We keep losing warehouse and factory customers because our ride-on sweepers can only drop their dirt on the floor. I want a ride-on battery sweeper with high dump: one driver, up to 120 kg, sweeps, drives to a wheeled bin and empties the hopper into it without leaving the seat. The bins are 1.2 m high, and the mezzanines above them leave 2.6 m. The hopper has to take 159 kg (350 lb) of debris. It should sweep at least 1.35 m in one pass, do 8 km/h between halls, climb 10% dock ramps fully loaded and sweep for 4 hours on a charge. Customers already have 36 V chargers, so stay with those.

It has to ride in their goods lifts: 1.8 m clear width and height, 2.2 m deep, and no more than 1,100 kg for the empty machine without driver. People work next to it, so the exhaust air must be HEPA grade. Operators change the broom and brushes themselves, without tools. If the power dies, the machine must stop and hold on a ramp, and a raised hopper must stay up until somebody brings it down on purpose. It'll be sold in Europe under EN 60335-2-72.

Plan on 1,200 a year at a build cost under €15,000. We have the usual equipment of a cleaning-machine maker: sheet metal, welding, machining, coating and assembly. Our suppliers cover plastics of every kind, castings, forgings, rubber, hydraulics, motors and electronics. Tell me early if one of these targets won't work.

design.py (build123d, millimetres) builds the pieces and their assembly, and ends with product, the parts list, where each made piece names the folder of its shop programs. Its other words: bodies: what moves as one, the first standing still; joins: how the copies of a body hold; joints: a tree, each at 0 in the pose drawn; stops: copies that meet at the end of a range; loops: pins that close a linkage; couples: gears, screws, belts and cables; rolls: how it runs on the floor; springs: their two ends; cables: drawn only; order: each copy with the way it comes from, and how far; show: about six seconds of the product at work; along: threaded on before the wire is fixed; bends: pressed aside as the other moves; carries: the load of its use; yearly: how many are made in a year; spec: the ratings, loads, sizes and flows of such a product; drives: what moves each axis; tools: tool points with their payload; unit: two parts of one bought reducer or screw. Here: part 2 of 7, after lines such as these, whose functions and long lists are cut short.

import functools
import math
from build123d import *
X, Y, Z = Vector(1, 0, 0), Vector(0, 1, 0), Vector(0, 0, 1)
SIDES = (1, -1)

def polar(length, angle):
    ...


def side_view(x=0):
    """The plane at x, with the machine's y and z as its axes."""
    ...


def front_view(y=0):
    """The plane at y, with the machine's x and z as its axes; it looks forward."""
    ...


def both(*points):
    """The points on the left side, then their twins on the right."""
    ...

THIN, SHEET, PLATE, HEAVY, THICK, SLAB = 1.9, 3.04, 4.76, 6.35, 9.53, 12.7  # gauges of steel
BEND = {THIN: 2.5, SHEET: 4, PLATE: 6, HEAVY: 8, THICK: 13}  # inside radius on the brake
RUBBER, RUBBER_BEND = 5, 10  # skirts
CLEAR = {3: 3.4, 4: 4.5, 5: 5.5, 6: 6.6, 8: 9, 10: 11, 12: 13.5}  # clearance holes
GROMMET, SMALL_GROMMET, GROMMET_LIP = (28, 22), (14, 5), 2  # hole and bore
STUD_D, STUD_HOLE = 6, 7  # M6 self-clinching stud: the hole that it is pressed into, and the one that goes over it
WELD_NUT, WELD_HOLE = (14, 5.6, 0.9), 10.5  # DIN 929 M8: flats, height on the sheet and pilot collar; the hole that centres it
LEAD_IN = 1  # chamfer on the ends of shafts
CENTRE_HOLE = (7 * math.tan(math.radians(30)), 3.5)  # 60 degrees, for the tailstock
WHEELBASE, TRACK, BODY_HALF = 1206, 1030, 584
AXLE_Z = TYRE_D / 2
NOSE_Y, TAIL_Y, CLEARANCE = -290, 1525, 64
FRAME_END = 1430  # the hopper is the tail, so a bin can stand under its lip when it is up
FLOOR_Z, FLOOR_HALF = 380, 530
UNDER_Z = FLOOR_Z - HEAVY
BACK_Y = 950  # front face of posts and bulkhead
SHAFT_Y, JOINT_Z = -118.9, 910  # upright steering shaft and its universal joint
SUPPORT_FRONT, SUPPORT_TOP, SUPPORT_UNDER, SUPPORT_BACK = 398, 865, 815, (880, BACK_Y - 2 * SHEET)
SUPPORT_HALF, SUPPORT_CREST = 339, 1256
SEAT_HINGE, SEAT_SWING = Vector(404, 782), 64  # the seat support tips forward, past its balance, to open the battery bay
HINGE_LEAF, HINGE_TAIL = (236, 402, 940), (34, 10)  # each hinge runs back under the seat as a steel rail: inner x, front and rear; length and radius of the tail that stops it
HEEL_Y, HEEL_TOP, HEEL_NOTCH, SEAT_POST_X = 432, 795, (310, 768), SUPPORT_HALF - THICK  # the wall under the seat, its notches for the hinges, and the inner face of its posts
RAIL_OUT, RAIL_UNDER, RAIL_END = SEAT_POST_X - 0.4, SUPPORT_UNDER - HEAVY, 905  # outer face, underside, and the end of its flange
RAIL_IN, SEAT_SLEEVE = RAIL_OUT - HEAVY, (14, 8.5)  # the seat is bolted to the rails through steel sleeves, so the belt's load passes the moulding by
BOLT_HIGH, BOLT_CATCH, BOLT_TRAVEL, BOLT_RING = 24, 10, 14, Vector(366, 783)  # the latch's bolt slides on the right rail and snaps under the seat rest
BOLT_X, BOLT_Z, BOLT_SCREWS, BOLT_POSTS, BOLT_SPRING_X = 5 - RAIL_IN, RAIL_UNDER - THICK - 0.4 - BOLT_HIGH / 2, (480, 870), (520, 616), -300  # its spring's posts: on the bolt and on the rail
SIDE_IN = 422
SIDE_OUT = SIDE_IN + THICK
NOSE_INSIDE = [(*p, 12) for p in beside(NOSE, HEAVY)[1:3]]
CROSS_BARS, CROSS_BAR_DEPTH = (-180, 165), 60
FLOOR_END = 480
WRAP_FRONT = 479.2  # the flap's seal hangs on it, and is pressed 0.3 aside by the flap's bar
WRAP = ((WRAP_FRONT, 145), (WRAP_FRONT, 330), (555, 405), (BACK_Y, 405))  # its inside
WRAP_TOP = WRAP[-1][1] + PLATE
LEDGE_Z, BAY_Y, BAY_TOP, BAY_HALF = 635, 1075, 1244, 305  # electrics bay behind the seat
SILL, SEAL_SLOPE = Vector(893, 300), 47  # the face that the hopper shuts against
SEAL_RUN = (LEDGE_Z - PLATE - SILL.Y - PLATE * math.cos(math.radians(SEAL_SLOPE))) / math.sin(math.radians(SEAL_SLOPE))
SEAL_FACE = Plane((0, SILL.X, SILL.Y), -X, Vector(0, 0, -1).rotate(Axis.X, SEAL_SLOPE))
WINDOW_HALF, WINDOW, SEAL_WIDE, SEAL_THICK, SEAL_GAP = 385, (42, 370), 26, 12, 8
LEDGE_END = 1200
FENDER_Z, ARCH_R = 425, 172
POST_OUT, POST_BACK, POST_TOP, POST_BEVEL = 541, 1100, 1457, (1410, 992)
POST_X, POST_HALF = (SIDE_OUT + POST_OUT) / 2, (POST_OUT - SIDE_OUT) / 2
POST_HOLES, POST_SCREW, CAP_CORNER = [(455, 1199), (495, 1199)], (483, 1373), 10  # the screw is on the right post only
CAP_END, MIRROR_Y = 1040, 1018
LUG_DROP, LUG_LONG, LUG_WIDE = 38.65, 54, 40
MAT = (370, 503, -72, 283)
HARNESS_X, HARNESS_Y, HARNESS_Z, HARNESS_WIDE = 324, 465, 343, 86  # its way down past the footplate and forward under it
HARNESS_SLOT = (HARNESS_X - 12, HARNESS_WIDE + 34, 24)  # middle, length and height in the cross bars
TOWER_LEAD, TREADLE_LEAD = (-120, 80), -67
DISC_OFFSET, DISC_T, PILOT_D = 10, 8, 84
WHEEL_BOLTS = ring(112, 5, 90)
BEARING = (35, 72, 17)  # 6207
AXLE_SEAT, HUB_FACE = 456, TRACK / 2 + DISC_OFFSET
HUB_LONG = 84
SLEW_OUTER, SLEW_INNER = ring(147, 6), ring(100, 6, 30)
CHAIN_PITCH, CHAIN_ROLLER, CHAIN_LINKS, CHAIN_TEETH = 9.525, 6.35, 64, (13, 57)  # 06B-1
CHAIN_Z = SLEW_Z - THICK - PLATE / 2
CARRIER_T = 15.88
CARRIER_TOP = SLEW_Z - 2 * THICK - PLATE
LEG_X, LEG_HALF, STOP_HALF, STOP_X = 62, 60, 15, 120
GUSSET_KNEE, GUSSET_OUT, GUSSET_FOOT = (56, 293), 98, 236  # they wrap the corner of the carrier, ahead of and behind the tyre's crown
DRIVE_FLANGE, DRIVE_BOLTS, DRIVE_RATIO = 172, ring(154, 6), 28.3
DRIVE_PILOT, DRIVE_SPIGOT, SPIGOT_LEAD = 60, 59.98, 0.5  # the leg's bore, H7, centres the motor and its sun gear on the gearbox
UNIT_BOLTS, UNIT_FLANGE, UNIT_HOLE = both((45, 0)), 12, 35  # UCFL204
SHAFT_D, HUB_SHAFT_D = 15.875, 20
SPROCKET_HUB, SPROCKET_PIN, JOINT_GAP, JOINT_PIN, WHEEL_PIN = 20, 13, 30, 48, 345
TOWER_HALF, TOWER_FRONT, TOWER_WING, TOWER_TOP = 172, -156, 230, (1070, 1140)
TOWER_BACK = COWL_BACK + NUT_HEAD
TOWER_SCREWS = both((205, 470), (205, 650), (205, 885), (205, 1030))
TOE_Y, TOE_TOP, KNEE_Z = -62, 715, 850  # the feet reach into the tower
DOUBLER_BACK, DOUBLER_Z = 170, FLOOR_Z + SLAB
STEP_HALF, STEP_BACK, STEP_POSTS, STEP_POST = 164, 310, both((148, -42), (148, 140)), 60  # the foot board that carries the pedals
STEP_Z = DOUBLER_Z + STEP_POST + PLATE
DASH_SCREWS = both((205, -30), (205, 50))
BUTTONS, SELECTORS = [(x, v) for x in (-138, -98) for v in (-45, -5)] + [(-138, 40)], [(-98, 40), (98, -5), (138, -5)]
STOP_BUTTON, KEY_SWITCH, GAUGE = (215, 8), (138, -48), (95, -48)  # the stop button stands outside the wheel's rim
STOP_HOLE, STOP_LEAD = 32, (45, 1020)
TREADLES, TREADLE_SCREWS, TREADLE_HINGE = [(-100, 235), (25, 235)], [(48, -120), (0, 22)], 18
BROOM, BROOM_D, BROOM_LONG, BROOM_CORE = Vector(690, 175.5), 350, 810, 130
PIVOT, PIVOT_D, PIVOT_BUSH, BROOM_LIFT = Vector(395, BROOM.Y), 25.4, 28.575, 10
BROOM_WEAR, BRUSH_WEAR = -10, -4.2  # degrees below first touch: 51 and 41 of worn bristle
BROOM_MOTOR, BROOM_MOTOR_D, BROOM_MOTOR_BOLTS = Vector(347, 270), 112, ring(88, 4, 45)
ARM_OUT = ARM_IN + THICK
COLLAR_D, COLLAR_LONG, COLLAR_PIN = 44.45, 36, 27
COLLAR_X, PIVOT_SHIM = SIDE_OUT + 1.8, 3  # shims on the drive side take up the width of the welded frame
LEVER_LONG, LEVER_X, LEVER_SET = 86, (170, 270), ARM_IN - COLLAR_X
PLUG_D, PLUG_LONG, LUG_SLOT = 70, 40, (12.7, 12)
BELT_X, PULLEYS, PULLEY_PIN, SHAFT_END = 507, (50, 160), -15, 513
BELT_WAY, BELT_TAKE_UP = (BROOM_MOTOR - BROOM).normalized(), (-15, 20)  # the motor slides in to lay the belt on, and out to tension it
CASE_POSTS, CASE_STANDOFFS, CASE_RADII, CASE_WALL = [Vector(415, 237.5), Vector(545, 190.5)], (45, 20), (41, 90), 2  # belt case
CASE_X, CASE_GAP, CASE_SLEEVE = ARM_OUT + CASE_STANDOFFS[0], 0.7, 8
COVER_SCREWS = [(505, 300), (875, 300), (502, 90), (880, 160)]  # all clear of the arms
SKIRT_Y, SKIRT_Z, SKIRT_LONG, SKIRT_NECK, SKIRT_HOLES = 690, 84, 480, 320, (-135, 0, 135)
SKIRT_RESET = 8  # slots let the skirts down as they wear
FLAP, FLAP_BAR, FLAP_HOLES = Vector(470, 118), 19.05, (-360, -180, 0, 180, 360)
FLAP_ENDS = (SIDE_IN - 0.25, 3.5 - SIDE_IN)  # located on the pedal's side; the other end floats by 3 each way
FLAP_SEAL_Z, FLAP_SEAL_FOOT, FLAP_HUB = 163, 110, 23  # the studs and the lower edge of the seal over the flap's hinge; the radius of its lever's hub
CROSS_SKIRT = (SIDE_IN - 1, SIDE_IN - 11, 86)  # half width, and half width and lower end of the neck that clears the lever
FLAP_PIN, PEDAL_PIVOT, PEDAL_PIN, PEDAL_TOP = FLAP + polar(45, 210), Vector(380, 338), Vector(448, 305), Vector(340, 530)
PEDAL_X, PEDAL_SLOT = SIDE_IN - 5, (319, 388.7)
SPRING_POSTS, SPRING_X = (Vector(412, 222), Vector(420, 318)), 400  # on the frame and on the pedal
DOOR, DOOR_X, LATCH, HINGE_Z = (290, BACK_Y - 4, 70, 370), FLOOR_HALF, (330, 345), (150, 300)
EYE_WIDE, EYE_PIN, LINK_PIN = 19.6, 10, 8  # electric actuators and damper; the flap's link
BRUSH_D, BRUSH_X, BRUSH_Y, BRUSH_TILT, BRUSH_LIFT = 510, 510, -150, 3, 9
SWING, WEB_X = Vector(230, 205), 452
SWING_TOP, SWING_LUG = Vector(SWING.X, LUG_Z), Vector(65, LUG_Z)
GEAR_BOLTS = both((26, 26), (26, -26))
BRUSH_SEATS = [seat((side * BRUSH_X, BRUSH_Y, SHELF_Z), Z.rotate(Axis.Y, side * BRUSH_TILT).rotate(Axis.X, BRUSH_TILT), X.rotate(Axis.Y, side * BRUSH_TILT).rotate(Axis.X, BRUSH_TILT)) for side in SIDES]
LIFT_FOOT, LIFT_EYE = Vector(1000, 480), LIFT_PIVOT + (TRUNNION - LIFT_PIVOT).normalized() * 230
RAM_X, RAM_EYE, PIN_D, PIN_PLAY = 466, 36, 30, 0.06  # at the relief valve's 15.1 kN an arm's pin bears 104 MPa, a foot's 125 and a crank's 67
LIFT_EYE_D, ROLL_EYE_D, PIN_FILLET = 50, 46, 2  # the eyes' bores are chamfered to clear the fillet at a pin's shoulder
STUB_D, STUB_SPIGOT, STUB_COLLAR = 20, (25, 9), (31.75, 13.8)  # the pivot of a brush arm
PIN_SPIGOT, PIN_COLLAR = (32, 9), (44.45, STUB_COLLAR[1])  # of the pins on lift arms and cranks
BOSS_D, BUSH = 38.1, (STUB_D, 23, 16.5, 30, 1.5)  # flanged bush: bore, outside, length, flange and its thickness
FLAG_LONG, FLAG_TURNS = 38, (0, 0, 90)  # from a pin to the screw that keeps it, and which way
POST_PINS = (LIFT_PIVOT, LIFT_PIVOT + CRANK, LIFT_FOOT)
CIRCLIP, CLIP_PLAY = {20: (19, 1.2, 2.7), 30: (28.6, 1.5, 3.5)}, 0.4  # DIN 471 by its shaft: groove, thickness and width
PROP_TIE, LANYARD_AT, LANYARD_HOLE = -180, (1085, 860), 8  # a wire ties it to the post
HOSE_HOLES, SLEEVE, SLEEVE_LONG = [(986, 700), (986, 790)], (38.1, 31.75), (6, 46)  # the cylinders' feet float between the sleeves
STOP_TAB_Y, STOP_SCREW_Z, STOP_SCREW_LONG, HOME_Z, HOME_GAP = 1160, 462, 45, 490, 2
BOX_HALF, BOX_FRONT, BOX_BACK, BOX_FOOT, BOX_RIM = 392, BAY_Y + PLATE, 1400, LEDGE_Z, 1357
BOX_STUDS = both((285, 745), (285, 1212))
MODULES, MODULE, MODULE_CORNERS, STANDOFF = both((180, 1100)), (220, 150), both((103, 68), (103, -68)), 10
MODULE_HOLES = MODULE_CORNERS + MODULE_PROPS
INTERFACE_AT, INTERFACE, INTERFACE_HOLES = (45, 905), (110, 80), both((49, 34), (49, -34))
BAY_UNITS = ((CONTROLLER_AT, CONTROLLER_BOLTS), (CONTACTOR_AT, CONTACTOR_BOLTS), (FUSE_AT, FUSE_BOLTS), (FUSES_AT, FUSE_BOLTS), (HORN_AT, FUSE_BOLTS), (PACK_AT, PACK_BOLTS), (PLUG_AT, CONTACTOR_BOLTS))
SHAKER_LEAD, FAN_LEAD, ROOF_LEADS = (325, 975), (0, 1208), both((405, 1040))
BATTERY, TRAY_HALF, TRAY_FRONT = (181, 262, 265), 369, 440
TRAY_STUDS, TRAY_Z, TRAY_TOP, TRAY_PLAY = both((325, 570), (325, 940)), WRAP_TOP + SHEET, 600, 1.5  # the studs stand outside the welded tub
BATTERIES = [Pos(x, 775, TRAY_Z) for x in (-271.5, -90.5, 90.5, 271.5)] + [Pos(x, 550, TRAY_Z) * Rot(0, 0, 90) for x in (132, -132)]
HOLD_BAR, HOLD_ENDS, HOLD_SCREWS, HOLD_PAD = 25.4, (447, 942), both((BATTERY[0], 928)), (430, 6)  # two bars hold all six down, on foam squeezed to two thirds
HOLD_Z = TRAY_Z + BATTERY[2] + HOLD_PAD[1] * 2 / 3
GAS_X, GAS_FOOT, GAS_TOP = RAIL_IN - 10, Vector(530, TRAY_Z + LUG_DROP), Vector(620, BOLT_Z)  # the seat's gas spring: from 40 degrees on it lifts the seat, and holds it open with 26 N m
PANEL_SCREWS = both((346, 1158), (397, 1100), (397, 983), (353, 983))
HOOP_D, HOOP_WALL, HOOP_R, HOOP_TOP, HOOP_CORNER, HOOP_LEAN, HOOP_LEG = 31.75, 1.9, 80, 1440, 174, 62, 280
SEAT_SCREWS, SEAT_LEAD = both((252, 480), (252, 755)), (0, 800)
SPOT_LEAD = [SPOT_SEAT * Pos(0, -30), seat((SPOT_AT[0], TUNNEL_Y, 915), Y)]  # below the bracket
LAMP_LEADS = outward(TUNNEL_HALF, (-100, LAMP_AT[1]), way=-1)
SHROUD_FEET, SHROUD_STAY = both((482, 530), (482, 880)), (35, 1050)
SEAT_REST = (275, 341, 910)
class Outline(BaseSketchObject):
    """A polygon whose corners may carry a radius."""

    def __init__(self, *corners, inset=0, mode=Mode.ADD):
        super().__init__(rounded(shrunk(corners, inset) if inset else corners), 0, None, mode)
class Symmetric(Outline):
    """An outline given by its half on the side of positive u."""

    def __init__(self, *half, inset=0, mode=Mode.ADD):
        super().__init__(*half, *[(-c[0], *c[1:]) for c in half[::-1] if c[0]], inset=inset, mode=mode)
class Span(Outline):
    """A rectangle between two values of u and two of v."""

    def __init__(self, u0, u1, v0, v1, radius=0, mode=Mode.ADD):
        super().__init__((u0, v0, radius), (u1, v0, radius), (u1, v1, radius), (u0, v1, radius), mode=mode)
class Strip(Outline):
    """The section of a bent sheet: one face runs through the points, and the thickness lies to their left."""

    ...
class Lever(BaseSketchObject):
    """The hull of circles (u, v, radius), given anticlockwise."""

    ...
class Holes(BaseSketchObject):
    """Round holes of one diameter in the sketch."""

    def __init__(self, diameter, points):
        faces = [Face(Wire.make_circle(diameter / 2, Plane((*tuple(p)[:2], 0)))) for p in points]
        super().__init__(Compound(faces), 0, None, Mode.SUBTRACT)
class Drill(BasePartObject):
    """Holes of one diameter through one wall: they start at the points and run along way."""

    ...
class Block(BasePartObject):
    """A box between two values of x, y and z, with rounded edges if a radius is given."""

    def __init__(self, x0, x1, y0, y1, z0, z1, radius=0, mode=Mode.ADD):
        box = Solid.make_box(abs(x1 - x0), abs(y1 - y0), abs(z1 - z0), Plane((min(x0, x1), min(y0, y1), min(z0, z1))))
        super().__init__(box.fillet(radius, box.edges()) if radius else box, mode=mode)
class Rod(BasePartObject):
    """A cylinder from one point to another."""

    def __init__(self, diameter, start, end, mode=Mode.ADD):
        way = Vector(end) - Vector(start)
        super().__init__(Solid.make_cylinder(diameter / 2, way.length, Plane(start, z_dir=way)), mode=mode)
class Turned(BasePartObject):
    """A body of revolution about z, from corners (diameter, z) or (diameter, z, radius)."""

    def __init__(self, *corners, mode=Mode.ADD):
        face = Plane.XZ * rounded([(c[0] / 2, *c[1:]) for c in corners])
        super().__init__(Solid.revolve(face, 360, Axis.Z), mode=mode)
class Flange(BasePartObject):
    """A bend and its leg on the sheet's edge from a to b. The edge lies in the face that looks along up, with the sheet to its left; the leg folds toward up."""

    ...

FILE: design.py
def side_plate(driven):
    """The seats of the broom shaft's two bushes are drilled in line after welding."""
    arch, (slack, taut) = BROOM_D / 2 - 8, BELT_TAKE_UP
    motor = [PIVOT + (BROOM_MOTOR + BELT_WAY * slide - PIVOT).rotate(Axis.Z, swing) for slide, swing in ((slack, BROOM_WEAR), (taut, BROOM_WEAR), (taut, BROOM_LIFT), (slack, BROOM_LIFT))]
    with BuildPart() as plate:
        with BuildSketch(side_view()):
            Outline(*NOSE_INSIDE, (NOSE_Y + HEAVY, 300), (110, 300, 40), (190, 130, 30), (300, CLEARANCE, 30), (BROOM.X - arch, CLEARANCE), (BROOM.X - arch, BROOM.Y + arch + 8, arch), (BROOM.X + arch, BROOM.Y + arch + 8, arch), (BROOM.X + arch, CLEARANCE), (FRAME_END - 90, CLEARANCE, 30), (FRAME_END, 190, 30), (FRAME_END, FENDER_Z), (LEDGE_END - 12, FENDER_Z, 30), (LEDGE_END - 12, LEDGE_Z), (BACK_Y, LEDGE_Z), (BACK_Y, WRAP_TOP, 6), (FLOOR_END, WRAP_TOP, 10), (FLOOR_END, UNDER_Z))
            Holes(PIVOT_BUSH, [PIVOT])
            Holes(STUB_SPIGOT[0] + 0.2, [SWING])
            Holes(40.2, [(WHEELBASE, AXLE_Z)])
            Holes(PIN_D + 0.6, [LIFT_FOOT])
            Holes(EYE_PIN + 0.2, [FLAP])
            Holes(8, COVER_SCREWS)
            if driven:
                Lever(*[(p.X, p.Y, BROOM_MOTOR_D / 2 + 3) for p in motor], mode=Mode.SUBTRACT)
            else:
                Holes(8, [PEDAL_PIVOT])
                Holes(6, SPRING_POSTS[:1])
        extrude(amount=THICK / 2, both=True)
    return plate.part


def make_side_plate():
    return side_plate(False)


def make_drive_side_plate():
    return side_plate(True)


def make_cross_bar():
    with BuildPart() as bar:
        with BuildSketch(front_view()):
            Span(-SIDE_IN, SIDE_IN, UNDER_Z - CROSS_BAR_DEPTH, UNDER_Z)
            with Locations(*both((HARNESS_SLOT[0], HARNESS_Z))):
                SlotOverall(*HARNESS_SLOT[1:], mode=Mode.SUBTRACT)
        extrude(amount=THICK / 2, both=True)
    return bar.part


def make_broom_wrap():
    with BuildPart() as wrap:
        with BuildSketch(side_view()):
            Strip(PLATE, *WRAP)
        extrude(amount=SIDE_IN, both=True)
        Drill(STUD_D, [(*p, WRAP_TOP) for p in TRAY_STUDS], -Z, PLATE)
        Drill(STUD_D, [(x, WRAP_FRONT, FLAP_SEAL_Z) for x in FLAP_HOLES], -Y, PLATE)
    return wrap.part


def make_seal_frame():
    """Rear wall of the broom chamber, and the face that the hopper shuts against."""
    with BuildPart() as frame:
        with BuildSketch(side_view()):
            Strip(PLATE, (SILL.X, CLEARANCE), SILL, SILL + polar(SEAL_RUN, SEAL_SLOPE))
        extrude(amount=SIDE_IN, both=True)
        with BuildSketch(SEAL_FACE):
            Span(-WINDOW_HALF, WINDOW_HALF, *WINDOW, 15)
        extrude(amount=-PLATE, mode=Mode.SUBTRACT)
        Drill(STUD_D, [(x, SILL.X, FLAP.Y) for x in FLAP_HOLES], -Y, PLATE)
    return frame.part


def make_bulkhead():
    """Rear wall of the battery bay and floor of the electrics bay, on which the filter box stands."""
    with BuildPart() as wall:
        with BuildSketch(side_view()):
            Strip(PLATE, (LEDGE_END, LEDGE_Z), (BACK_Y, LEDGE_Z), (BACK_Y, WRAP_TOP))
        extrude(amount=SIDE_IN, both=True)
    return wall.part


def make_bay_wall():
    with BuildPart() as wall:
        with BuildSketch(side_view()):
            Strip(PLATE, (BOX_FRONT, LEDGE_Z), (BOX_FRONT, BAY_TOP), (BACK_Y + HOOP_D + 3, BAY_TOP))
        extrude(amount=SIDE_OUT, both=True)
        Drill(4, [(x + u, BAY_Y, z + v) for x, z in MODULES for u, v in MODULE_HOLES], Y, PLATE)
        Drill(STUD_D, [(x + u, BAY_Y, z + v) for (x, z), bolts in BAY_UNITS for u, v in bolts], Y, PLATE)
        Drill(STUD_HOLE, [(x, BAY_Y, z) for x, z in BOX_STUDS], Y, PLATE)
        Drill(GROMMET[0], [(FAN_LEAD[0], BAY_Y, FAN_LEAD[1])], Y, PLATE)
        Drill(SMALL_GROMMET[0], [(SHAKER_LEAD[0], BAY_Y, SHAKER_LEAD[1])], Y, PLATE)
        Drill(GROMMET[0], [(*p, BAY_TOP) for p in ROOF_LEADS], -Z, PLATE)
    return wall.part


def make_jamb():
    with BuildPart() as jamb:
        with BuildSketch(front_view()):
            Outline((BAY_HALF, LEDGE_Z), (SIDE_OUT, LEDGE_Z), (SIDE_OUT, BAY_TOP), (BAY_HALF + 25, BAY_TOP), (BAY_HALF, SUPPORT_TOP))
            Holes(WELD_HOLE, PANEL_SCREWS[:4])
        extrude(amount=HEAVY / 2, both=True)
    return jamb.part


def fender(side):
    edge, low = BEND[PLATE] + PLATE, 110
    with BuildPart() as piece:
        x, front, rear, z = BODY_HALF - edge, BACK_Y + edge, FRAME_END - 1, FENDER_Z - PLATE
        Block(SIDE_OUT, x, front, rear, z, FENDER_Z)
        Flange((x, rear - 1, z), (x, front + 1, z), -Z, PLATE, FENDER_Z - edge - low)
        Flange((x - 1, front, z), (SIDE_OUT, front, z), -Z, PLATE, FENDER_Z - edge - low)
        with BuildSketch(side_view(BODY_HALF)):  # the wheel arch
            Span(WHEELBASE - ARCH_R, WHEELBASE + ARCH_R, -200, AXLE_Z + ARCH_R, ARCH_R - 10)
            Outline((WHEELBASE + ARCH_R - 10, 100), (FRAME_END, 100), (FRAME_END, 200))
        extrude(amount=-PLATE, mode=Mode.SUBTRACT)
        if side < 0:
            mirror(about=Plane.YZ, mode=Mode.REPLACE)
    return piece.part


def make_left_fender():
    return fender(1)


def make_right_fender():
    return fender(-1)


def post_side(front):
    """A post seen from the side, from y = front backward; its cap lies on the slope."""
    (low, bevel), top, foot = POST_BEVEL, POST_TOP - PLATE, BACK_Y + 3
    return [(front, FENDER_Z), (POST_BACK, FENDER_Z), (POST_BACK, top, 20), (bevel, top, BEND[PLATE]), (front, low + (top - low) * (front - foot) / (bevel - foot))]


def lift_post(side):
    """Its front and outer side are one bent plate; the inner cheek is welded behind it."""
    inner, back, flat = POST_OUT - HEAVY, BACK_Y + HEAVY, BACK_Y + HEAVY + BEND[HEAVY] + 1
    with BuildPart() as piece:
        with BuildSketch(Plane.XY.offset(FENDER_Z)):
            Strip(HEAVY, (inner, flat), (inner, back), (SIDE_OUT, back))
        extrude(amount=POST_BEVEL[0] - FENDER_Z)
        with BuildSketch(side_view(inner)):
            Outline(*post_side(flat))
            Holes(PIN_D, POST_PINS)
            Holes(6, [p + polar(FLAG_LONG, turn) for p, turn in zip(POST_PINS, FLAG_TURNS)])
            Holes(LANYARD_HOLE, [LANYARD_AT])
        extrude(amount=HEAVY)
        Drill(CLEAR[8], [(x, BACK_Y, z) for x, z in POST_HOLES], Y, HEAVY)
        Drill(CLEAR[6], [(POST_X + SHROUD_STAY[0], BACK_Y, SHROUD_STAY[1])], Y, HEAVY)
        if side < 0:
            Drill(6, [(POST_SCREW[0], BACK_Y, POST_SCREW[1])], Y, HEAVY)
            mirror(about=Plane.YZ, mode=Mode.REPLACE)
    return piece.part


def make_left_post():
    return lift_post(1)


def make_right_post():
    return lift_post(-1)


def make_post_cheek():
    with BuildPart() as cheek:
        with BuildSketch(side_view()):
            Outline(*post_side(BACK_Y + HEAVY))
            Holes(PIN_D, POST_PINS)
            Holes(GROMMET[0], HOSE_HOLES)
        extrude(amount=HEAVY / 2, both=True)
    return cheek.part


def make_post_cap():
    (low, bevel), top = POST_BEVEL, POST_TOP - PLATE
    with BuildPart() as cap:
        with BuildSketch(side_view()):
            Strip(PLATE, (BACK_Y + 3, low), (bevel, top), (CAP_END, top))
        extrude(amount=POST_HALF, both=True)
        fillet([edge for edge in cap.edges().filter_by(GeomType.LINE) if edge.center().Z < low + PLATE and edge.length < 2 * PLATE], CAP_CORNER)
        Drill(WELD_HOLE, [(0, MIRROR_Y, POST_TOP)], -Z, PLATE)
    return cap.part


def make_lug():
    """Hangs under the footplate: anchor of an actuator, or steering stop."""
    with BuildPart() as lug:
        with BuildSketch(side_view()):
            Outline((-LUG_WIDE / 2, LUG_DROP), (-LUG_WIDE / 2, LUG_DROP - LUG_LONG, 6), (LUG_WIDE / 2, LUG_DROP - LUG_LONG, 6), (LUG_WIDE / 2, LUG_DROP))
            Holes(8, [(0, 0)])
        extrude(amount=THICK / 2, both=True)
    return lug.part


def make_stop_tab():
    """Stands on a fender, with a lift arm's stop screw and home switch."""
    with BuildPart() as tab:
        with BuildSketch(front_view()):
            Symmetric((13, FENDER_Z), (13, HOME_Z + 16, 8))
            Holes(10, [(0, STOP_SCREW_Z)])
            Holes(12, [(0, HOME_Z)])
        extrude(amount=-THICK)
    return tab.part


def make_short_sleeve():
    """Welded to a post's cheek, it keeps a cylinder's foot in line."""
    return make_tube(*SLEEVE, SLEEVE_LONG[0])


def make_long_sleeve():
    return make_tube(*SLEEVE, SLEEVE_LONG[1])


def make_heel_panel():
    """Front wall of the battery bay."""
    with BuildPart() as panel:
        with BuildSketch(front_view(HEEL_Y)):
            Symmetric((SUPPORT_HALF, FLOOR_Z), (SUPPORT_HALF, HEEL_NOTCH[1]), (*HEEL_NOTCH, 3), (HEEL_NOTCH[0], HEEL_TOP, 4))
        extrude(amount=-SHEET)
    return panel.part


def make_seat_post():
    """Stiffens an edge of the heel panel and carries the seat's hinge."""
    front, top = SEAT_HINGE.X - 16, SEAT_HINGE.Y + 18
    with BuildPart() as post:
        with BuildSketch(side_view()):
            Outline((front, FLOOR_Z), (HEEL_Y, FLOOR_Z), (HEEL_Y, top, 3), (front, top, 14))
            Holes(8, [SEAT_HINGE])
        extrude(amount=THICK / 2, both=True)
    return post.part


def seat_hinge(side):
    """An angle under the seat support, to which the seat is bolted. Its end lies on the seat rest, and its tail meets the heel panel when the seat is open."""
    (inner, front, rear), (long, tip), top = HINGE_LEAF, HINGE_TAIL, SUPPORT_UNDER
    tail = SEAT_HINGE + polar(long, math.degrees(math.asin((HEEL_Y - tip - SEAT_HINGE.X) / long)) - 90 - SEAT_SWING)
    with BuildPart() as leaf:
        with BuildSketch(front_view(rear)):
            Strip(HEAVY, (RAIL_OUT, tail.Y - 2 * tip), (RAIL_OUT, top), (inner, top))
        extrude(amount=rear - tail.X + 2 * tip)
        with BuildSketch(side_view(inner - 1)):
            Span(front, rear + 1, HEEL_NOTCH[1] + 5, top + 1)
            Lever((SEAT_HINGE.X, SEAT_HINGE.Y, 15), (tail.X, tail.Y, tip))
        extrude(amount=RAIL_OUT - inner + 2, mode=Mode.INTERSECT)
        Block(RAIL_IN - BEND[HEAVY] - 2, RAIL_OUT + 1, RAIL_END, rear + 1, HEEL_NOTCH[1], top + 1, mode=Mode.SUBTRACT)
        Drill(EYE_PIN + 0.3, [(RAIL_OUT, SEAT_HINGE.X, SEAT_HINGE.Y)], -X, HEAVY)
        Drill(WELD_HOLE, [(*p, top) for p in SEAT_SCREWS[:2]], -Z, HEAVY)
        Drill(8, [(RAIL_OUT, y, BOLT_Z) for y in ([GAS_TOP.X] if side > 0 else BOLT_SCREWS)], -X, HEAVY)
        if side < 0:
            Drill(6, [(RAIL_OUT, BOLT_POSTS[1], BOLT_Z)], -X, HEAVY)
            mirror(about=Plane.YZ, mode=Mode.REPLACE)
    return leaf.part


def make_left_seat_hinge():
    return seat_hinge(1)


def make_right_seat_hinge():
    return seat_hinge(-1)


def make_latch_bolt():
    """Its ring is pulled forward to free the seat; its bevelled nose rides over the seat rest as the seat is shut."""
    top, low, nose, over = BOLT_Z + BOLT_HIGH / 2, BOLT_Z - BOLT_HIGH / 2, SEAT_REST[2] + BOLT_CATCH, SEAT_HINGE.Y + 9
    with BuildPart() as bolt:
        with BuildSketch(side_view()):
            Outline((BOLT_RING.X, over), (HEEL_Y, over, 5), (HEEL_Y + 12, low, 5), (nose - BOLT_TRAVEL, low, 3), (nose, top - 3, 1), (nose, top), (HEEL_Y + 22, top, 10), (HEEL_Y + 12, over + 10, 10), (BOLT_RING.X, over + 10))
            with Locations(BOLT_RING):
                Circle(over + 10 - BOLT_RING.Y + 2)
            Holes(22, [BOLT_RING])
            with Locations(*[(y + BOLT_TRAVEL / 2, BOLT_Z) for y in BOLT_SCREWS]):
                SlotOverall(BOLT_TRAVEL + EYE_PIN + 0.05, EYE_PIN + 0.3, mode=Mode.SUBTRACT)
            with Locations((BOLT_POSTS[1] + BOLT_TRAVEL / 2, BOLT_Z)):  # the rail's post stands in it
                SlotOverall(BOLT_TRAVEL + 15, 11.5, mode=Mode.SUBTRACT)
            Holes(6, [(BOLT_POSTS[0], BOLT_Z)])
        extrude(amount=THICK / 2, both=True)
    return bolt.part


def make_latch_spring():
    return make_tube(14, 14 - 2 * 1.6, BOLT_POSTS[1] - BOLT_POSTS[0] - 8)

def make_tower():
    (low, high), back = TOWER_TOP, TOWER_BACK
    with BuildPart() as tower:
        with BuildSketch(Plane.XY.offset(FLOOR_Z)):
            Strip(PLATE, (-TOWER_WING, back), (-TOWER_HALF, back), (-TOWER_HALF, TOWER_FRONT), (TOWER_HALF, TOWER_FRONT), (TOWER_HALF, back), (TOWER_WING, back))
        extrude(amount=high - FLOOR_Z)
        with BuildSketch(side_view()):
            Outline((-200, 370), (200, 370), (200, low), (back - 12, low), (40, high - 3, 20), (-70, high - 3, 20), (TOWER_FRONT + 16, low), (-200, low))
        extrude(amount=TOWER_WING + 1, both=True, mode=Mode.INTERSECT)
        Drill(CLEAR[6], [(x, back, z) for x, z in TOWER_SCREWS], Y, PLATE)
        Drill(4, [(TOWER_HALF, INTERFACE_AT[0] + u, INTERFACE_AT[1] + v) for u, v in INTERFACE_HOLES], -X, PLATE)
        Drill(SMALL_GROMMET[0], [(TOWER_HALF, *tuple(LAMP_LEADS[0].position)[1:])], -X, 2 * TOWER_HALF)
        Drill(SMALL_GROMMET[0], [SPOT_LEAD[1].position], Y, 10)
        Drill(GROMMET[0], [(TOWER_HALF, *STOP_LEAD)], -X, PLATE)
    return tower.part


def make_bearing_shelf():
    """A jig with a dummy shaft holds it in the tower for welding."""
    half = TOWER_HALF - PLATE
    with BuildPart() as shelf:
        with BuildSketch():
            Span(-half, half, -31, 31, 10)
            Holes(UNIT_HOLE, [(0, 0)])
            Holes(CLEAR[10], UNIT_BOLTS)
        extrude(amount=-HEAVY)
    return shelf.part


def make_battery_tray():
    """With battery frame and battery stop, which are welded in tight, it is a tub for the pack; its epoxy powder bears the acid."""
    with BuildPart() as tray:
        with BuildSketch(front_view(BACK_Y - 1)):
            Strip(SHEET, (-TRAY_HALF, TRAY_TOP), (-TRAY_HALF, WRAP_TOP), (TRAY_HALF, WRAP_TOP), (TRAY_HALF, TRAY_TOP))
        extrude(amount=BACK_Y - 1 - TRAY_FRONT)
        with BuildSketch(Plane.XY.offset(WRAP_TOP)):  # the harness comes up at the front corners, outside the tub
            for side in SIDES:
                Span(side * (HARNESS_X - 48), side * 400, TRAY_FRONT - 20, 492, 8)
        extrude(amount=200, mode=Mode.SUBTRACT)
        Drill(STUD_HOLE, [(*p, WRAP_TOP) for p in TRAY_STUDS], Z, SHEET)
        Drill(20, [(TRAY_HALF, GAS_FOOT.X, GAS_FOOT.Y)], -X, SHEET)  # for the gas spring's screw and its key
    return tray.part


def tub_wall(*top):
    """The outline of an end wall of the tub, from the front; top gives its corners above the rim."""
    half = TRAY_HALF - SHEET
    Symmetric((half, TRAY_Z, BEND[SHEET] + 0.2), (half, TRAY_TOP), *top)


def make_battery_frame():
    """Front wall of the tub, folded round the two front batteries; the hold-down bars hook into its ears."""
    side, (x, _), ear, top = BATTERY[1] + TRAY_PLAY + 1, HOLD_SCREWS[0], 30, HOLD_Z + HOLD_BAR + 14
    front, rear = [BATTERIES[-1].position.Y + way * (BATTERY[0] / 2 + TRAY_PLAY) for way in (-1, 1)]
    with BuildPart() as frame:
        with BuildSketch(Plane.XY.offset(TRAY_Z)):
            Strip(SHEET, (TRAY_HALF, rear), (side, rear), (side, front), (-side, front), (-side, rear), (-TRAY_HALF, rear))
        extrude(amount=top - TRAY_Z)
        with BuildSketch(front_view(BACK_Y)):
            tub_wall((x + ear, TRAY_TOP, 10), (x + ear, top, 10), (x - ear, top, 10), (x - ear, TRAY_TOP, 10))
            for u, _ in HOLD_SCREWS:
                Span(u - HOLD_BAR / 2 - 1, u + HOLD_BAR / 2 + 1, HOLD_Z - 3, HOLD_Z + HOLD_BAR, mode=Mode.SUBTRACT)
        extrude(amount=BACK_Y - TRAY_FRONT, mode=Mode.INTERSECT)
    return frame.part


def make_battery_stop():
    """Rear wall of the tub; the hold-down bars are bolted to its flange."""
    face, half = BATTERIES[0].position.Y + BATTERY[1] / 2 + TRAY_PLAY, HOLD_SCREWS[0][0] + 30
    with BuildPart() as stop:
        with BuildSketch(side_view()):
            Strip(SHEET, (HOLD_ENDS[1] + 2, HOLD_Z), (face, HOLD_Z), (face, TRAY_Z))
        extrude(amount=TRAY_HALF, both=True)
        with BuildSketch(front_view(BACK_Y)):
            tub_wall((half, TRAY_TOP, 10), (half, HOLD_Z + 1))
        extrude(amount=BACK_Y - TRAY_FRONT, mode=Mode.INTERSECT)
        Drill(WELD_HOLE, [(*p, HOLD_Z) for p in HOLD_SCREWS], -Z, SHEET)
    return stop.part


def make_hold_down_bar():
    """Lies over the joint of two rear batteries and across a front one; it doesn't conduct."""
    with BuildPart() as bar:
        Block(-HOLD_BAR / 2, HOLD_BAR / 2, *HOLD_ENDS, -HOLD_BAR / 2, HOLD_BAR / 2)
        Drill(CLEAR[8], [(0, HOLD_SCREWS[0][1], HOLD_BAR / 2)], -Z, HOLD_BAR)
    return bar.part


def make_hold_down_pad():
    """Drawn free, from the bar's underside down."""
    with BuildPart() as pad:
        with BuildSketch():
            RectangleRounded(HOLD_PAD[0], HOLD_BAR - 1.4, 3)
        extrude(amount=-HOLD_PAD[1])
    return pad.part


def make_seat_rest():
    """A rail lies on it, and the latch's bolt catches under the right one."""
    inner, outer, front = SEAT_REST
    with BuildPart() as rest:
        with BuildSketch():
            Outline((inner, front, 6), (outer, front, 6), (outer, BACK_Y), (inner, BACK_Y, 6))
        extrude(amount=THICK / 2, both=True)
    return rest.part


def make_floor_mat():
    with BuildPart() as mat:
        with BuildSketch():
            RectangleRounded(MAT[1] - MAT[0], MAT[3] - MAT[2], 4)
        extrude(amount=2)
    return mat.part


# ---------------------------------------------------------------- wheels and steering


def make_stub_axle():
    bore, shoulder, end = BEARING[0], AXLE_SEAT - SIDE_OUT, AXLE_SEAT - SIDE_OUT + HUB_LONG - 4.5
    with BuildPart() as axle:
        Turned((0, -THICK), (38, -THICK), (40, 1 - THICK), (40, 0), (50, 0), (50, shoulder - 6), (44, shoulder - 3), (44, shoulder), (bore, shoulder), (bore, end - 1), (bore - 2, end), (0, end))
        Drill(12, [(0, 0, end)], -Z, 25.5)
    return axle.part


def make_axle_doubler():
    """Spreads the stub axle's moment over the side plate and into the fender."""
    top = FENDER_Z - PLATE - AXLE_Z
    with BuildPart() as doubler:
        with BuildSketch(side_view()):
            Symmetric((70, -70, 30), (110, top))
            Holes(50.2, [(0, 0)])
        extrude(amount=SLAB / 2, both=True)
    return doubler.part


def make_wheel_hub():
    """z = 0 is the seat of the inner bearing's inner face."""
    race, wide, face, end = BEARING[1] - 0.02, BEARING[2], HUB_FACE - AXLE_SEAT, HUB_LONG  # seats N7
    with BuildPart() as hub:
        Turned((race + 2, -2), (88, -2), (90, -1), (90, face - 14), (134, face - 14), (136, face - 13), (136, face - 1), (134, face), (PILOT_D - 0.1, face), (PILOT_D - 0.1, end - 1), (PILOT_D - 2.1, end), (race + 2, end), (race, end - 1), (race, end - 4 - wide), (64, end - 4 - wide), (64, wide), (race, wide), (race, -1))
        Drill(12, [(*p, face) for p in WHEEL_BOLTS], -Z, 14)
    return hub.part


def sleeve(outer, bore, long):
    edge = 0.5
    with BuildPart() as tube:
        Turned((bore + 2 * edge, 0), (outer - 2 * edge, 0), (outer, edge), (outer, long - edge), (outer - 2 * edge, long), (bore + 2 * edge, long), (bore, long - edge), (bore, edge))
    return tube.part


def make_hub_spacer():
    return sleeve(44, BEARING[0] + 0.3, HUB_LONG - 4 - 2 * BEARING[2])


def make_axle_washer():
    with BuildPart() as washer:
        with BuildSketch():
            Circle(23)
            Holes(CLEAR[12], [(0, 0)])
        extrude(amount=PLATE)
    return washer.part


def make_carrier_top():
    out, wide = LEG_X + CARRIER_T, LEG_HALF + SLAB
    with BuildPart() as top:
        with BuildSketch():
            Outline((-65, -wide, 25), (LEG_X + 4, -wide), (out, -LEG_HALF), (out, LEG_HALF), (LEG_X + 4, wide), (STOP_HALF, wide, 8), (STOP_HALF, 135, 5), (-STOP_HALF, 135, 5), (-STOP_HALF, wide, 8), (-65, wide, 25))
            Holes(CLEAR[8], SLEW_INNER)
        extrude(amount=-CARRIER_T)
    return top.part


def make_carrier_gusset():
    """Welded under the top and along an edge of the leg, it carries the wheel's side loads round their corner."""
    (x, z), top = GUSSET_KNEE, CARRIER_TOP - CARRIER_T
    with BuildPart() as gusset:
        with BuildSketch(front_view()):
            Outline((-40, top), (-40, top - 6), (0, z, 30), (x, z, 12), (x, GUSSET_FOOT, 4), (LEG_X + CARRIER_T + 4, GUSSET_FOOT, 4), (GUSSET_OUT, z - 25, 20), (GUSSET_OUT, top, 20))
        extrude(amount=SLAB / 2, both=True)
    return gusset.part


def make_carrier_leg():
    """Its pilot is bored after welding."""
    top, half = CARRIER_TOP - CARRIER_T - AXLE_Z, DRIVE_FLANGE / 2
    with BuildPart() as leg:
        with BuildSketch():
            Symmetric((half + 6, -half, half - 6), (half + 6, 34, 40), (LEG_HALF, 74, 20), (LEG_HALF, top))
            Holes(DRIVE_PILOT, [(0, 0)])
            Holes(CLEAR[8], DRIVE_BOLTS)
        extrude(amount=CARRIER_T)
    return leg.part


def make_slewing_spacer():
    with BuildPart() as spacer:
        with BuildSketch():
            Circle(61)
            Holes(70, [(0, 0)])
            Holes(CLEAR[8], SLEW_INNER)
        extrude(amount=THICK)
    return spacer.part


def pitch_radius(teeth):
    return CHAIN_PITCH / 2 / math.sin(math.pi / teeth)


def toothed(teeth):
    """The outline of a sprocket, with a roller's seat on x."""
    radius, edges, seat_r = pitch_radius(teeth), [], CHAIN_ROLLER / 2 + 0.1
    flank = Vector(radius, 0) + polar(seat_r, 118)
    tip = polar(radius + 1.8, 180 / teeth - math.degrees(0.5 / radius))
    flip = lambda p: Vector(p.X, -p.Y)
    for k in range(teeth):
        at = lambda p, step=0: p.rotate(Axis.Z, 360 * (k + step) / teeth)
        edges += [Edge.make_line(at(flip(tip)), at(flip(flank))), Edge.make_three_point_arc(at(flip(flank)), at(Vector(radius - seat_r, 0)), at(flank)), Edge.make_line(at(flank), at(tip)), Edge.make_line(at(tip), at(flip(tip), 1))]
    return Face(Wire(edges))


def chain_pins():
    """The chain's pins in turn; the small sprocket is at the origin, the large one on x."""
    (few, many), far = CHAIN_TEETH, -SHAFT_Y
    small, large = pitch_radius(few), pitch_radius(many)
    lean = math.degrees(math.asin((large - small) / far))
    run = far * math.cos(math.radians(lean)) / CHAIN_PITCH
    pins, half = [], few * (0.5 - lean / 180) / 2
    for k in range(CHAIN_LINKS // 2 + 1):
        if k < half:
            pins.append(polar(small, 180 - 360 * k / few))
        elif k < half + run:
            pins.append(polar(small, 90 + lean) + polar((k - half) * CHAIN_PITCH, lean))
        else:
            pins.append(Vector(far, 0) + polar(large, 360 * (CHAIN_LINKS / 2 - k) / many))
    return pins + [Vector(p.X, -p.Y) for p in pins[-2:0:-1]]


def make_chain_wheel():
    with BuildPart() as wheel:
        with BuildSketch():
            add(toothed(CHAIN_TEETH[1]), rotation=90)
            Holes(70, [(0, 0)])
            Holes(CLEAR[8], SLEW_INNER)
        extrude(amount=PLATE / 2, both=True)
    return wheel.part


def make_steering_shaft():
    """z = 0 is the chain's middle."""
    with BuildPart() as shaft:
        Rod(SHAFT_D, (0, 0, -SPROCKET_HUB), (0, 0, JOINT_Z - JOINT_GAP - CHAIN_Z))
        chamfer(shaft.edges().filter_by(GeomType.CIRCLE), LEAD_IN)
        Drill(5, [(10, 0, -SPROCKET_PIN)], -X, 20)
        Drill(5, [(10, 0, JOINT_Z - JOINT_PIN - CHAIN_Z)], -X, 20)
    return shaft.part


def make_steering_column():
    """z = 0 is the universal joint's middle."""
    with BuildPart() as column:
        Rod(SHAFT_D, (0, 0, JOINT_GAP), (0, 0, WHEEL_PIN + 25))
        chamfer(column.edges().filter_by(GeomType.CIRCLE), LEAD_IN)
        Drill(5, [(0, 10, JOINT_PIN)], -Y, 20)
        Drill(5, [(10, 0, WHEEL_PIN)], -X, 20)
    return column.part


def make_dash_panel():
    with BuildPart() as dash:
        with BuildSketch():
            Symmetric((226, -92, 45), (244, 84, 8))
            Holes(SHAFT_D + 4, [(0, 0)])
            Holes(CLEAR[6], DASH_SCREWS)
            Holes(22.3, [*BUTTONS, *SELECTORS, STOP_BUTTON, KEY_SWITCH, GAUGE])
        extrude(amount=SHEET)
    return dash.part


def make_tower_cover():
    """Shuts the tower above the knees, and is folded forward into it to make room for the feet."""
    back, top = TOWER_BACK + PLATE, TOWER_TOP[0] + 8
    with BuildPart() as cover:
        with BuildSketch(side_view()):
            Strip(THIN, (back, KNEE_Z + 30), (back, KNEE_Z), (TOE_Y, TOE_TOP), (TOE_Y, STEP_Z), (STEP_POSTS[0][1] + 16, STEP_Z))
        extrude(amount=STEP_HALF, both=True)
        with BuildSketch(front_view(back)):
            Span(-TOWER_WING, TOWER_WING, KNEE_Z + 15, top, 10)
            Holes(CLEAR[6], [p for p in TOWER_SCREWS if p[1] > KNEE_Z])
        extrude(amount=-THIN)
        Drill(CLEAR[6], [(*p, STEP_Z) for p in STEP_POSTS[::2]], Z, THIN)
    return cover.part


def make_foot_board():
    """Raises the heels to 490 under the cushion; the tower's cables run under it."""
    edge, under = BEND[PLATE] + PLATE, STEP_Z - PLATE
    half, front, rear, leg = STEP_HALF - edge, DOUBLER_BACK + 10, STEP_BACK - edge, STEP_Z - edge - FLOOR_Z
    with BuildPart() as board:
        with BuildSketch(Plane.XY.offset(under)):
            Symmetric((STEP_HALF, TOE_Y, 5), (STEP_HALF, front - 6, 3), (half, front - 6), (half, rear))
            Holes(CLEAR[6], STEP_POSTS)
            Holes(6, [(x + u, y + v) for x, y in TREADLES for u, v in TREADLE_SCREWS])
            Holes(SMALL_GROMMET[0], [(x, y + TREADLE_LEAD) for x, y in TREADLES])
        extrude(amount=PLATE)
        Flange((half, rear - 1, under), (half, front, under), -Z, PLATE, leg)
        Flange((-half, front, under), (-half, rear - 1, under), -Z, PLATE, leg)
        Flange((1 - half, rear, under), (half - 1, rear, under), -Z, PLATE, leg)
    return board.part


# ---------------------------------------------------------------- main broom


def make_pivot_shaft():
    with BuildPart() as shaft:
        Rod(PIVOT_D, (-COLLAR_X - PIVOT_SHIM - COLLAR_LONG, 0, 0), (COLLAR_X + COLLAR_LONG, 0, 0))
        chamfer(shaft.edges().filter_by(GeomType.CIRCLE), LEAD_IN)
        Drill(8, [(x, 0, PIVOT_D / 2) for x in (-COLLAR_X - PIVOT_SHIM - COLLAR_PIN, COLLAR_X + COLLAR_PIN, *[x + COLLAR_PIN for x in LEVER_X])], -Z, PIVOT_D)
    return shaft.part


def make_pivot_collar():
    """Its pin hole is reamed after welding, in a jig that holds the arm's bearing level."""
    with BuildPart() as collar:
        add(sleeve(COLLAR_D, PIVOT_D + 0.1, COLLAR_LONG))
        Drill(8, [(0, COLLAR_D / 2, COLLAR_PIN)], -Y, COLLAR_D)
    return collar.part


def belt_slot(diameter, centre):
    """The way of a round part of the motor as it slides."""
    Lever(*[(*tuple(centre + BELT_WAY * slide)[:2], diameter / 2) for slide in BELT_TAKE_UP], mode=Mode.SUBTRACT)


def broom_arm(driven):
    axis, motor, (slack, taut) = BROOM - PIVOT, BROOM_MOTOR - PIVOT, BELT_TAKE_UP
    bolts = [motor + BELT_WAY * u + Z.cross(BELT_WAY) * v for u, v in BROOM_MOTOR_BOLTS]
    with BuildPart() as arm:
        with BuildSketch(side_view()):
            Lever((0, 0, 34), (axis.X + 30, 0, 32))
            if driven:
                Lever((0, 0, 33), (70, 0, 30), *[(*tuple(bolts[k] + BELT_WAY * slide)[:2], 13) for k, slide in ((2, slack), (3, taut), (0, taut))])
                belt_slot(40, motor)
                for bolt in bolts:
                    belt_slot(7, bolt)
                Holes(6, [p - PIVOT for p in CASE_POSTS])
            Holes(COLLAR_D + 0.2, [(0, 0)])
            Holes(UNIT_HOLE, [axis])
            Holes(10, [axis + Vector(p) for p in UNIT_BOLTS])
        extrude(amount=THICK / 2, both=True)
    return arm.part


def make_drive_arm():
    return broom_arm(True)


def make_idler_arm():
    return broom_arm(False)


def case_outline(inset=0):
    Lever(*[(p.X, p.Y, radius - inset) for p, radius in zip((BROOM_MOTOR + BELT_WAY * BELT_TAKE_UP[1], BROOM), CASE_RADII)])


def make_belt_plate():
    """Back of the belt's case; x = 0 is its outer face."""
    with BuildPart() as plate:
        with BuildSketch(side_view()):
            case_outline(-1)
            belt_slot(48, BROOM_MOTOR)
            Holes(42, [BROOM])
            Holes(CLEAR[6], CASE_POSTS)
        extrude(amount=THIN)
    return plate.part


def guard_form(inset=0, beyond=0):
    """The belt guard's outside, or with an inset the room inside it; the walls have 3 degrees of draft, and may run on beyond the rim."""
    deep = CASE_STANDOFFS[1] + CASE_WALL - inset
    with BuildPart() as form:
        for x in (CASE_GAP - beyond, deep):
            with BuildSketch(side_view(-x)):
                case_outline(inset + x * math.tan(math.radians(3)))
        loft()
        fillet(form.edges().group_by(Axis.X)[0], 2 * CASE_WALL + 1 - inset)
    return form.part


def make_belt_guard():
    with BuildPart() as guard:
        add(guard_form())
        add(guard_form(CASE_WALL), mode=Mode.SUBTRACT)
        Drill(CASE_SLEEVE + 0.5, [(-CASE_STANDOFFS[1], p.X, p.Y) for p in CASE_POSTS], -X, CASE_WALL)
    return guard.part


def make_broom_lever():
    with BuildPart() as lever:
        with BuildSketch(side_view()):
            Lever((0, 0, 34), (-LEVER_LONG, 0, 14))
            Holes(COLLAR_D + 0.2, [(0, 0)])
            Holes(8, [(-LEVER_LONG, 0)])
        extrude(amount=THICK)
    return lever.part


def make_broom_hub():
    """z = 0 is the broom's end."""
    end, shoulder, (wide, deep) = SHAFT_END - BROOM_LONG / 2, ARM_OUT + 2.3 - BROOM_LONG / 2, LUG_SLOT
    with BuildPart() as hub:
        Turned((0, -PLUG_LONG), (PLUG_D - 4, -PLUG_LONG), (PLUG_D, 2 - PLUG_LONG), (PLUG_D, 0), (76, 0), (76, 6), (30, 6), (30, shoulder), (HUB_SHAFT_D, shoulder), (HUB_SHAFT_D, end - 1), (HUB_SHAFT_D - 2, end), (CENTRE_HOLE[0], end), (0, end - CENTRE_HOLE[1]))
        Block(-PLUG_D, PLUG_D, -wide / 2, wide / 2, -PLUG_LONG, deep - PLUG_LONG, mode=Mode.SUBTRACT)
        Drill(6, [(10, 0, BELT_X + PULLEY_PIN - BROOM_LONG / 2)], -X, 20)
    return hub.part


def make_broom_cover():
    """Shuts the side plate's arch. The left one has hand screws, and comes off with the idler arm and its hub, so that the broom is changed without tools."""
    path = [PIVOT + (BROOM - PIVOT).rotate(Axis.Z, swing) for swing in (BROOM_WEAR, BROOM_LIFT)]
    with BuildPart() as cover:
        with BuildSketch(side_view()):
            Span(485, 895, CLEARANCE + 6, UNDER_Z - 8, 10)
            Lever(*[((p.X + BROOM.X) / 2, p.Y, 20) for p in path], mode=Mode.SUBTRACT)
            Holes(CLEAR[8], COVER_SCREWS)
            Holes(STUD_D, [(SKIRT_Y + u, SKIRT_Z) for u in SKIRT_HOLES])
        extrude(amount=SHEET / 2, both=True)
    return cover.part


def flat_strip(long, below, above, holes, corner=2):
    with BuildPart() as strip:
        with BuildSketch():
            Span(-long / 2, long / 2, -below, above, corner)
            Holes(STUD_HOLE, [(u, 0) for u in holes])
        extrude(amount=SHEET)
    return strip.part


def skirt_slots(holes):
    with Locations(*[(u, SKIRT_RESET / 2) for u in holes]):
        RectangleRounded(STUD_HOLE, SKIRT_RESET + STUD_HOLE, 3, mode=Mode.SUBTRACT)


def make_side_skirt():
    """Its neck stands in the side plate's arch."""
    shoulder = CLEARANCE - 2 - SKIRT_Z
    with BuildPart() as skirt:
        with BuildSketch():
            Symmetric((SKIRT_LONG / 2, 1 - SKIRT_Z, 2), (SKIRT_LONG / 2, shoulder, 2), (SKIRT_NECK / 2, shoulder, 3), (SKIRT_NECK / 2, SKIRT_RESET + 12, 2))
            skirt_slots(SKIRT_HOLES)
        extrude(amount=RUBBER)
    return skirt.part


def make_side_skirt_strip():
    return flat_strip(SKIRT_NECK, 12, 16, SKIRT_HOLES)


def make_cross_skirt():
    """It reaches the side plates, and the side skirts lap its ends."""
    half, neck, shoulder = CROSS_SKIRT
    with BuildPart() as skirt:
        with BuildSketch():
            Symmetric((half, 4 - FLAP.Y, 2), (half, shoulder - FLAP.Y, 2), (neck, shoulder - FLAP.Y, 3), (neck, SKIRT_RESET + 10, 2))
            skirt_slots(FLAP_HOLES)
        extrude(amount=RUBBER)
    return skirt.part


def make_flap_seal():
    """Hangs inside the wrap and lies on the back of the flap's bar, so that what the broom throws runs over the hinge; the notch clears the lever."""
    half, notch, foot, step = SIDE_IN - 0.5, PEDAL_X - THICK / 2 - 0.5, FLAP_SEAL_FOOT - FLAP_SEAL_Z, FLAP.Y + FLAP_HUB + 1 - FLAP_SEAL_Z
    with BuildPart() as seal:
        with BuildSketch():
            Outline((-notch, foot, 2), (half, foot, 2), (half, 13, 2), (-half, 13, 2), (-half, step, 2), (-notch, step, 2))
            Holes(STUD_HOLE, [(u, 0) for u in FLAP_HOLES])
        extrude(amount=RUBBER)
    return seal.part


def make_cross_skirt_strip():
    return flat_strip(BROOM_LONG, 12, 13, FLAP_HOLES)


def make_flap_bar():
    with BuildPart() as bar:
        Block(*FLAP_ENDS, -FLAP_BAR / 2, FLAP_BAR / 2, -FLAP_BAR / 2, FLAP_BAR / 2)
        Drill(6, [(x, -FLAP_BAR / 2, 0) for x in FLAP_HOLES], Y, FLAP_BAR)
        for side, end in zip(SIDES, FLAP_ENDS):
            Drill(8, [(end, 0, 0)], X * -side, 16)
    return bar.part


def make_flap_lever():
    """Its inner face is in line with the pedal's; the bar's end stands out beyond it, and alone runs on the side plate."""
    pin = FLAP_PIN - FLAP
    with BuildPart() as lever:
        with BuildSketch(side_view(-THICK / 2)):
            Lever((0, 0, FLAP_HUB), (pin.X, pin.Y, 12))
            Rectangle(FLAP_BAR + 0.3, FLAP_BAR + 0.3, mode=Mode.SUBTRACT)
            Holes(6, [pin])
        extrude(amount=HEAVY)
    return lever.part


def make_flap_link():
    long = (PEDAL_PIN - FLAP_PIN).length
    with BuildPart() as link:
        with BuildSketch(side_view()):
            Lever((0, 0, 11), (0, long, 11))
            Holes(LINK_PIN + 0.2, [(0, 0), (0, long)])
        extrude(amount=THICK / 2, both=True)
    return link.part


def make_flap_pedal():
    pin, top = PEDAL_PIN - PEDAL_PIVOT, PEDAL_TOP - PEDAL_PIVOT
    with BuildPart() as pedal:
        with BuildSketch(side_view()):
            Lever((0, 0, 17), (pin.X, pin.Y, 12))
            Lever((0, 0, 16), (top.X, top.Y, 14))
            Holes(EYE_PIN + 0.25, [(0, 0)])
            Holes(8, [top])
            Holes(6, [pin, SPRING_POSTS[1] - PEDAL_PIVOT])
        extrude(amount=THICK / 2, both=True)
    return pedal.part


def make_pedal_spring():
    return make_tube(14, 14 - 2 * 1.6, (SPRING_POSTS[1] - SPRING_POSTS[0]).length - 8)


def make_broom_door():
    with BuildPart() as door:
        with BuildSketch(side_view()):
            Outline((DOOR[0], DOOR[2] + 60, 20), (DOOR[0] + 90, DOOR[2], 20), (DOOR[1], DOOR[2], 3), (DOOR[1], DOOR[3], 3), (DOOR[0], DOOR[3], 12))
            Holes(CLEAR[6], [LATCH])
            Holes(STUD_D, [(SKIRT_Y + u, SKIRT_Z) for u in SKIRT_HOLES])
        extrude(amount=SHEET / 2, both=True)
    return door.part


# ---------------------------------------------------------------- side brushes


def brush_arm(side):
    """A web on the pivot, whose bent shelf tips the brush forward and outward."""
    shelf, face = Plane(BRUSH_SEATS[0]).offset(HEAVY), WEB_X + HEAVY
    along = shelf.y_dir
    up = X.cross(along)
    centre = shelf.origin + shelf.z_dir * BEND[HEAVY]
    centre += shelf.x_dir * ((face + BEND[HEAVY] - centre.X) / shelf.x_dir.X)
    front, rear = [centre - X * BEND[HEAVY] + along * run for run in (-45, 70)]
    with BuildPart() as arm:
        with BuildSketch(side_view(WEB_X)):
            Outline(tuple(front)[1:], tuple(rear)[1:], tuple(rear + up * 8)[1:], (SWING.X, SWING.Y - 30), (SWING.X, SWING.Y + 30), (*tuple(front + up * 50)[1:], 15))
            Lever((*tuple(SWING)[:2], 32), (*tuple(SWING_TOP)[:2], 14))
            Holes(BOSS_D + 0.2, [SWING])
            Holes(8.2, [SWING_TOP])
        extrude(amount=HEAVY)
        Flange(front, rear, X, HEAVY, 88, 90 - BRUSH_TILT)
        with Locations(shelf.location):
            Cylinder(14, 3 * HEAVY, mode=Mode.SUBTRACT)
            with Locations(*GEAR_BOLTS):
                Cylinder(CLEAR[6] / 2, 3 * HEAVY, mode=Mode.SUBTRACT)
        if side < 0:
            mirror(about=Plane.YZ, mode=Mode.REPLACE)
    return arm.part


def make_left_brush_arm():
    return brush_arm(1)


def make_right_brush_arm():
    return brush_arm(-1)


def make_brush_arm_boss():
    return sleeve(BOSS_D, BUSH[1], RAM_EYE - 2 * BUSH[4])


def welded_pin(size, spigot, collar, radius=0):
    """z = 0 is the face that it is welded on; a circlip keeps what runs on it."""
    (foot, deep), (across, high), (groove, thick, _) = spigot, collar, CIRCLIP[size]
    d, clip = size - PIN_PLAY, high + RAM_EYE + CLIP_PLAY
    with BuildPart() as pin:
        Turned((0, -deep), (foot - 2, -deep), (foot, 1 - deep), (foot, 0), (across, 0), (across, high), (d, high, radius), (d, clip + 4), (d - 2, clip + 5), (0, clip + 5))
        Turned((groove, clip), (across, clip), (across, clip + thick + 0.1), (groove, clip + thick + 0.1), mode=Mode.SUBTRACT)
    return pin.part


def make_stub_pin():
    return welded_pin(STUB_D, STUB_SPIGOT, STUB_COLLAR)


# ---------------------------------------------------------------- hopper and lift


def make_arm_pin():
    """Carries a lift cylinder's eye."""
    return welded_pin(PIN_D, PIN_SPIGOT, PIN_COLLAR, PIN_FILLET)


def make_crank_pin():
    """The arm's pin in stainless steel, to be welded and passivated with the hopper."""
    return make_arm_pin()


def make_post_pin():
    """z = 0 is the post's outer face."""
    d, end = PIN_D - PIN_PLAY, POST_OUT - SIDE_IN + 1.5
    with BuildPart() as pin:
        Turned((0, -PLATE - 3), (d - 2, -PLATE - 3), (d, -PLATE - 2), (d, end - 1.5), (d - 3, end), (CENTRE_HOLE[0], end), (0, end - CENTRE_HOLE[1]))
    return pin.part


def make_pin_flag():
    with BuildPart() as flag:
        with BuildSketch():
            Lever((0, 0, 24), (FLAG_LONG, 0, 12))
            Holes(PIN_D + 0.1, [(0, 0)])
            Holes(CLEAR[6], [(FLAG_LONG, 0)])
        extrude(amount=PLATE)
    return flag.part
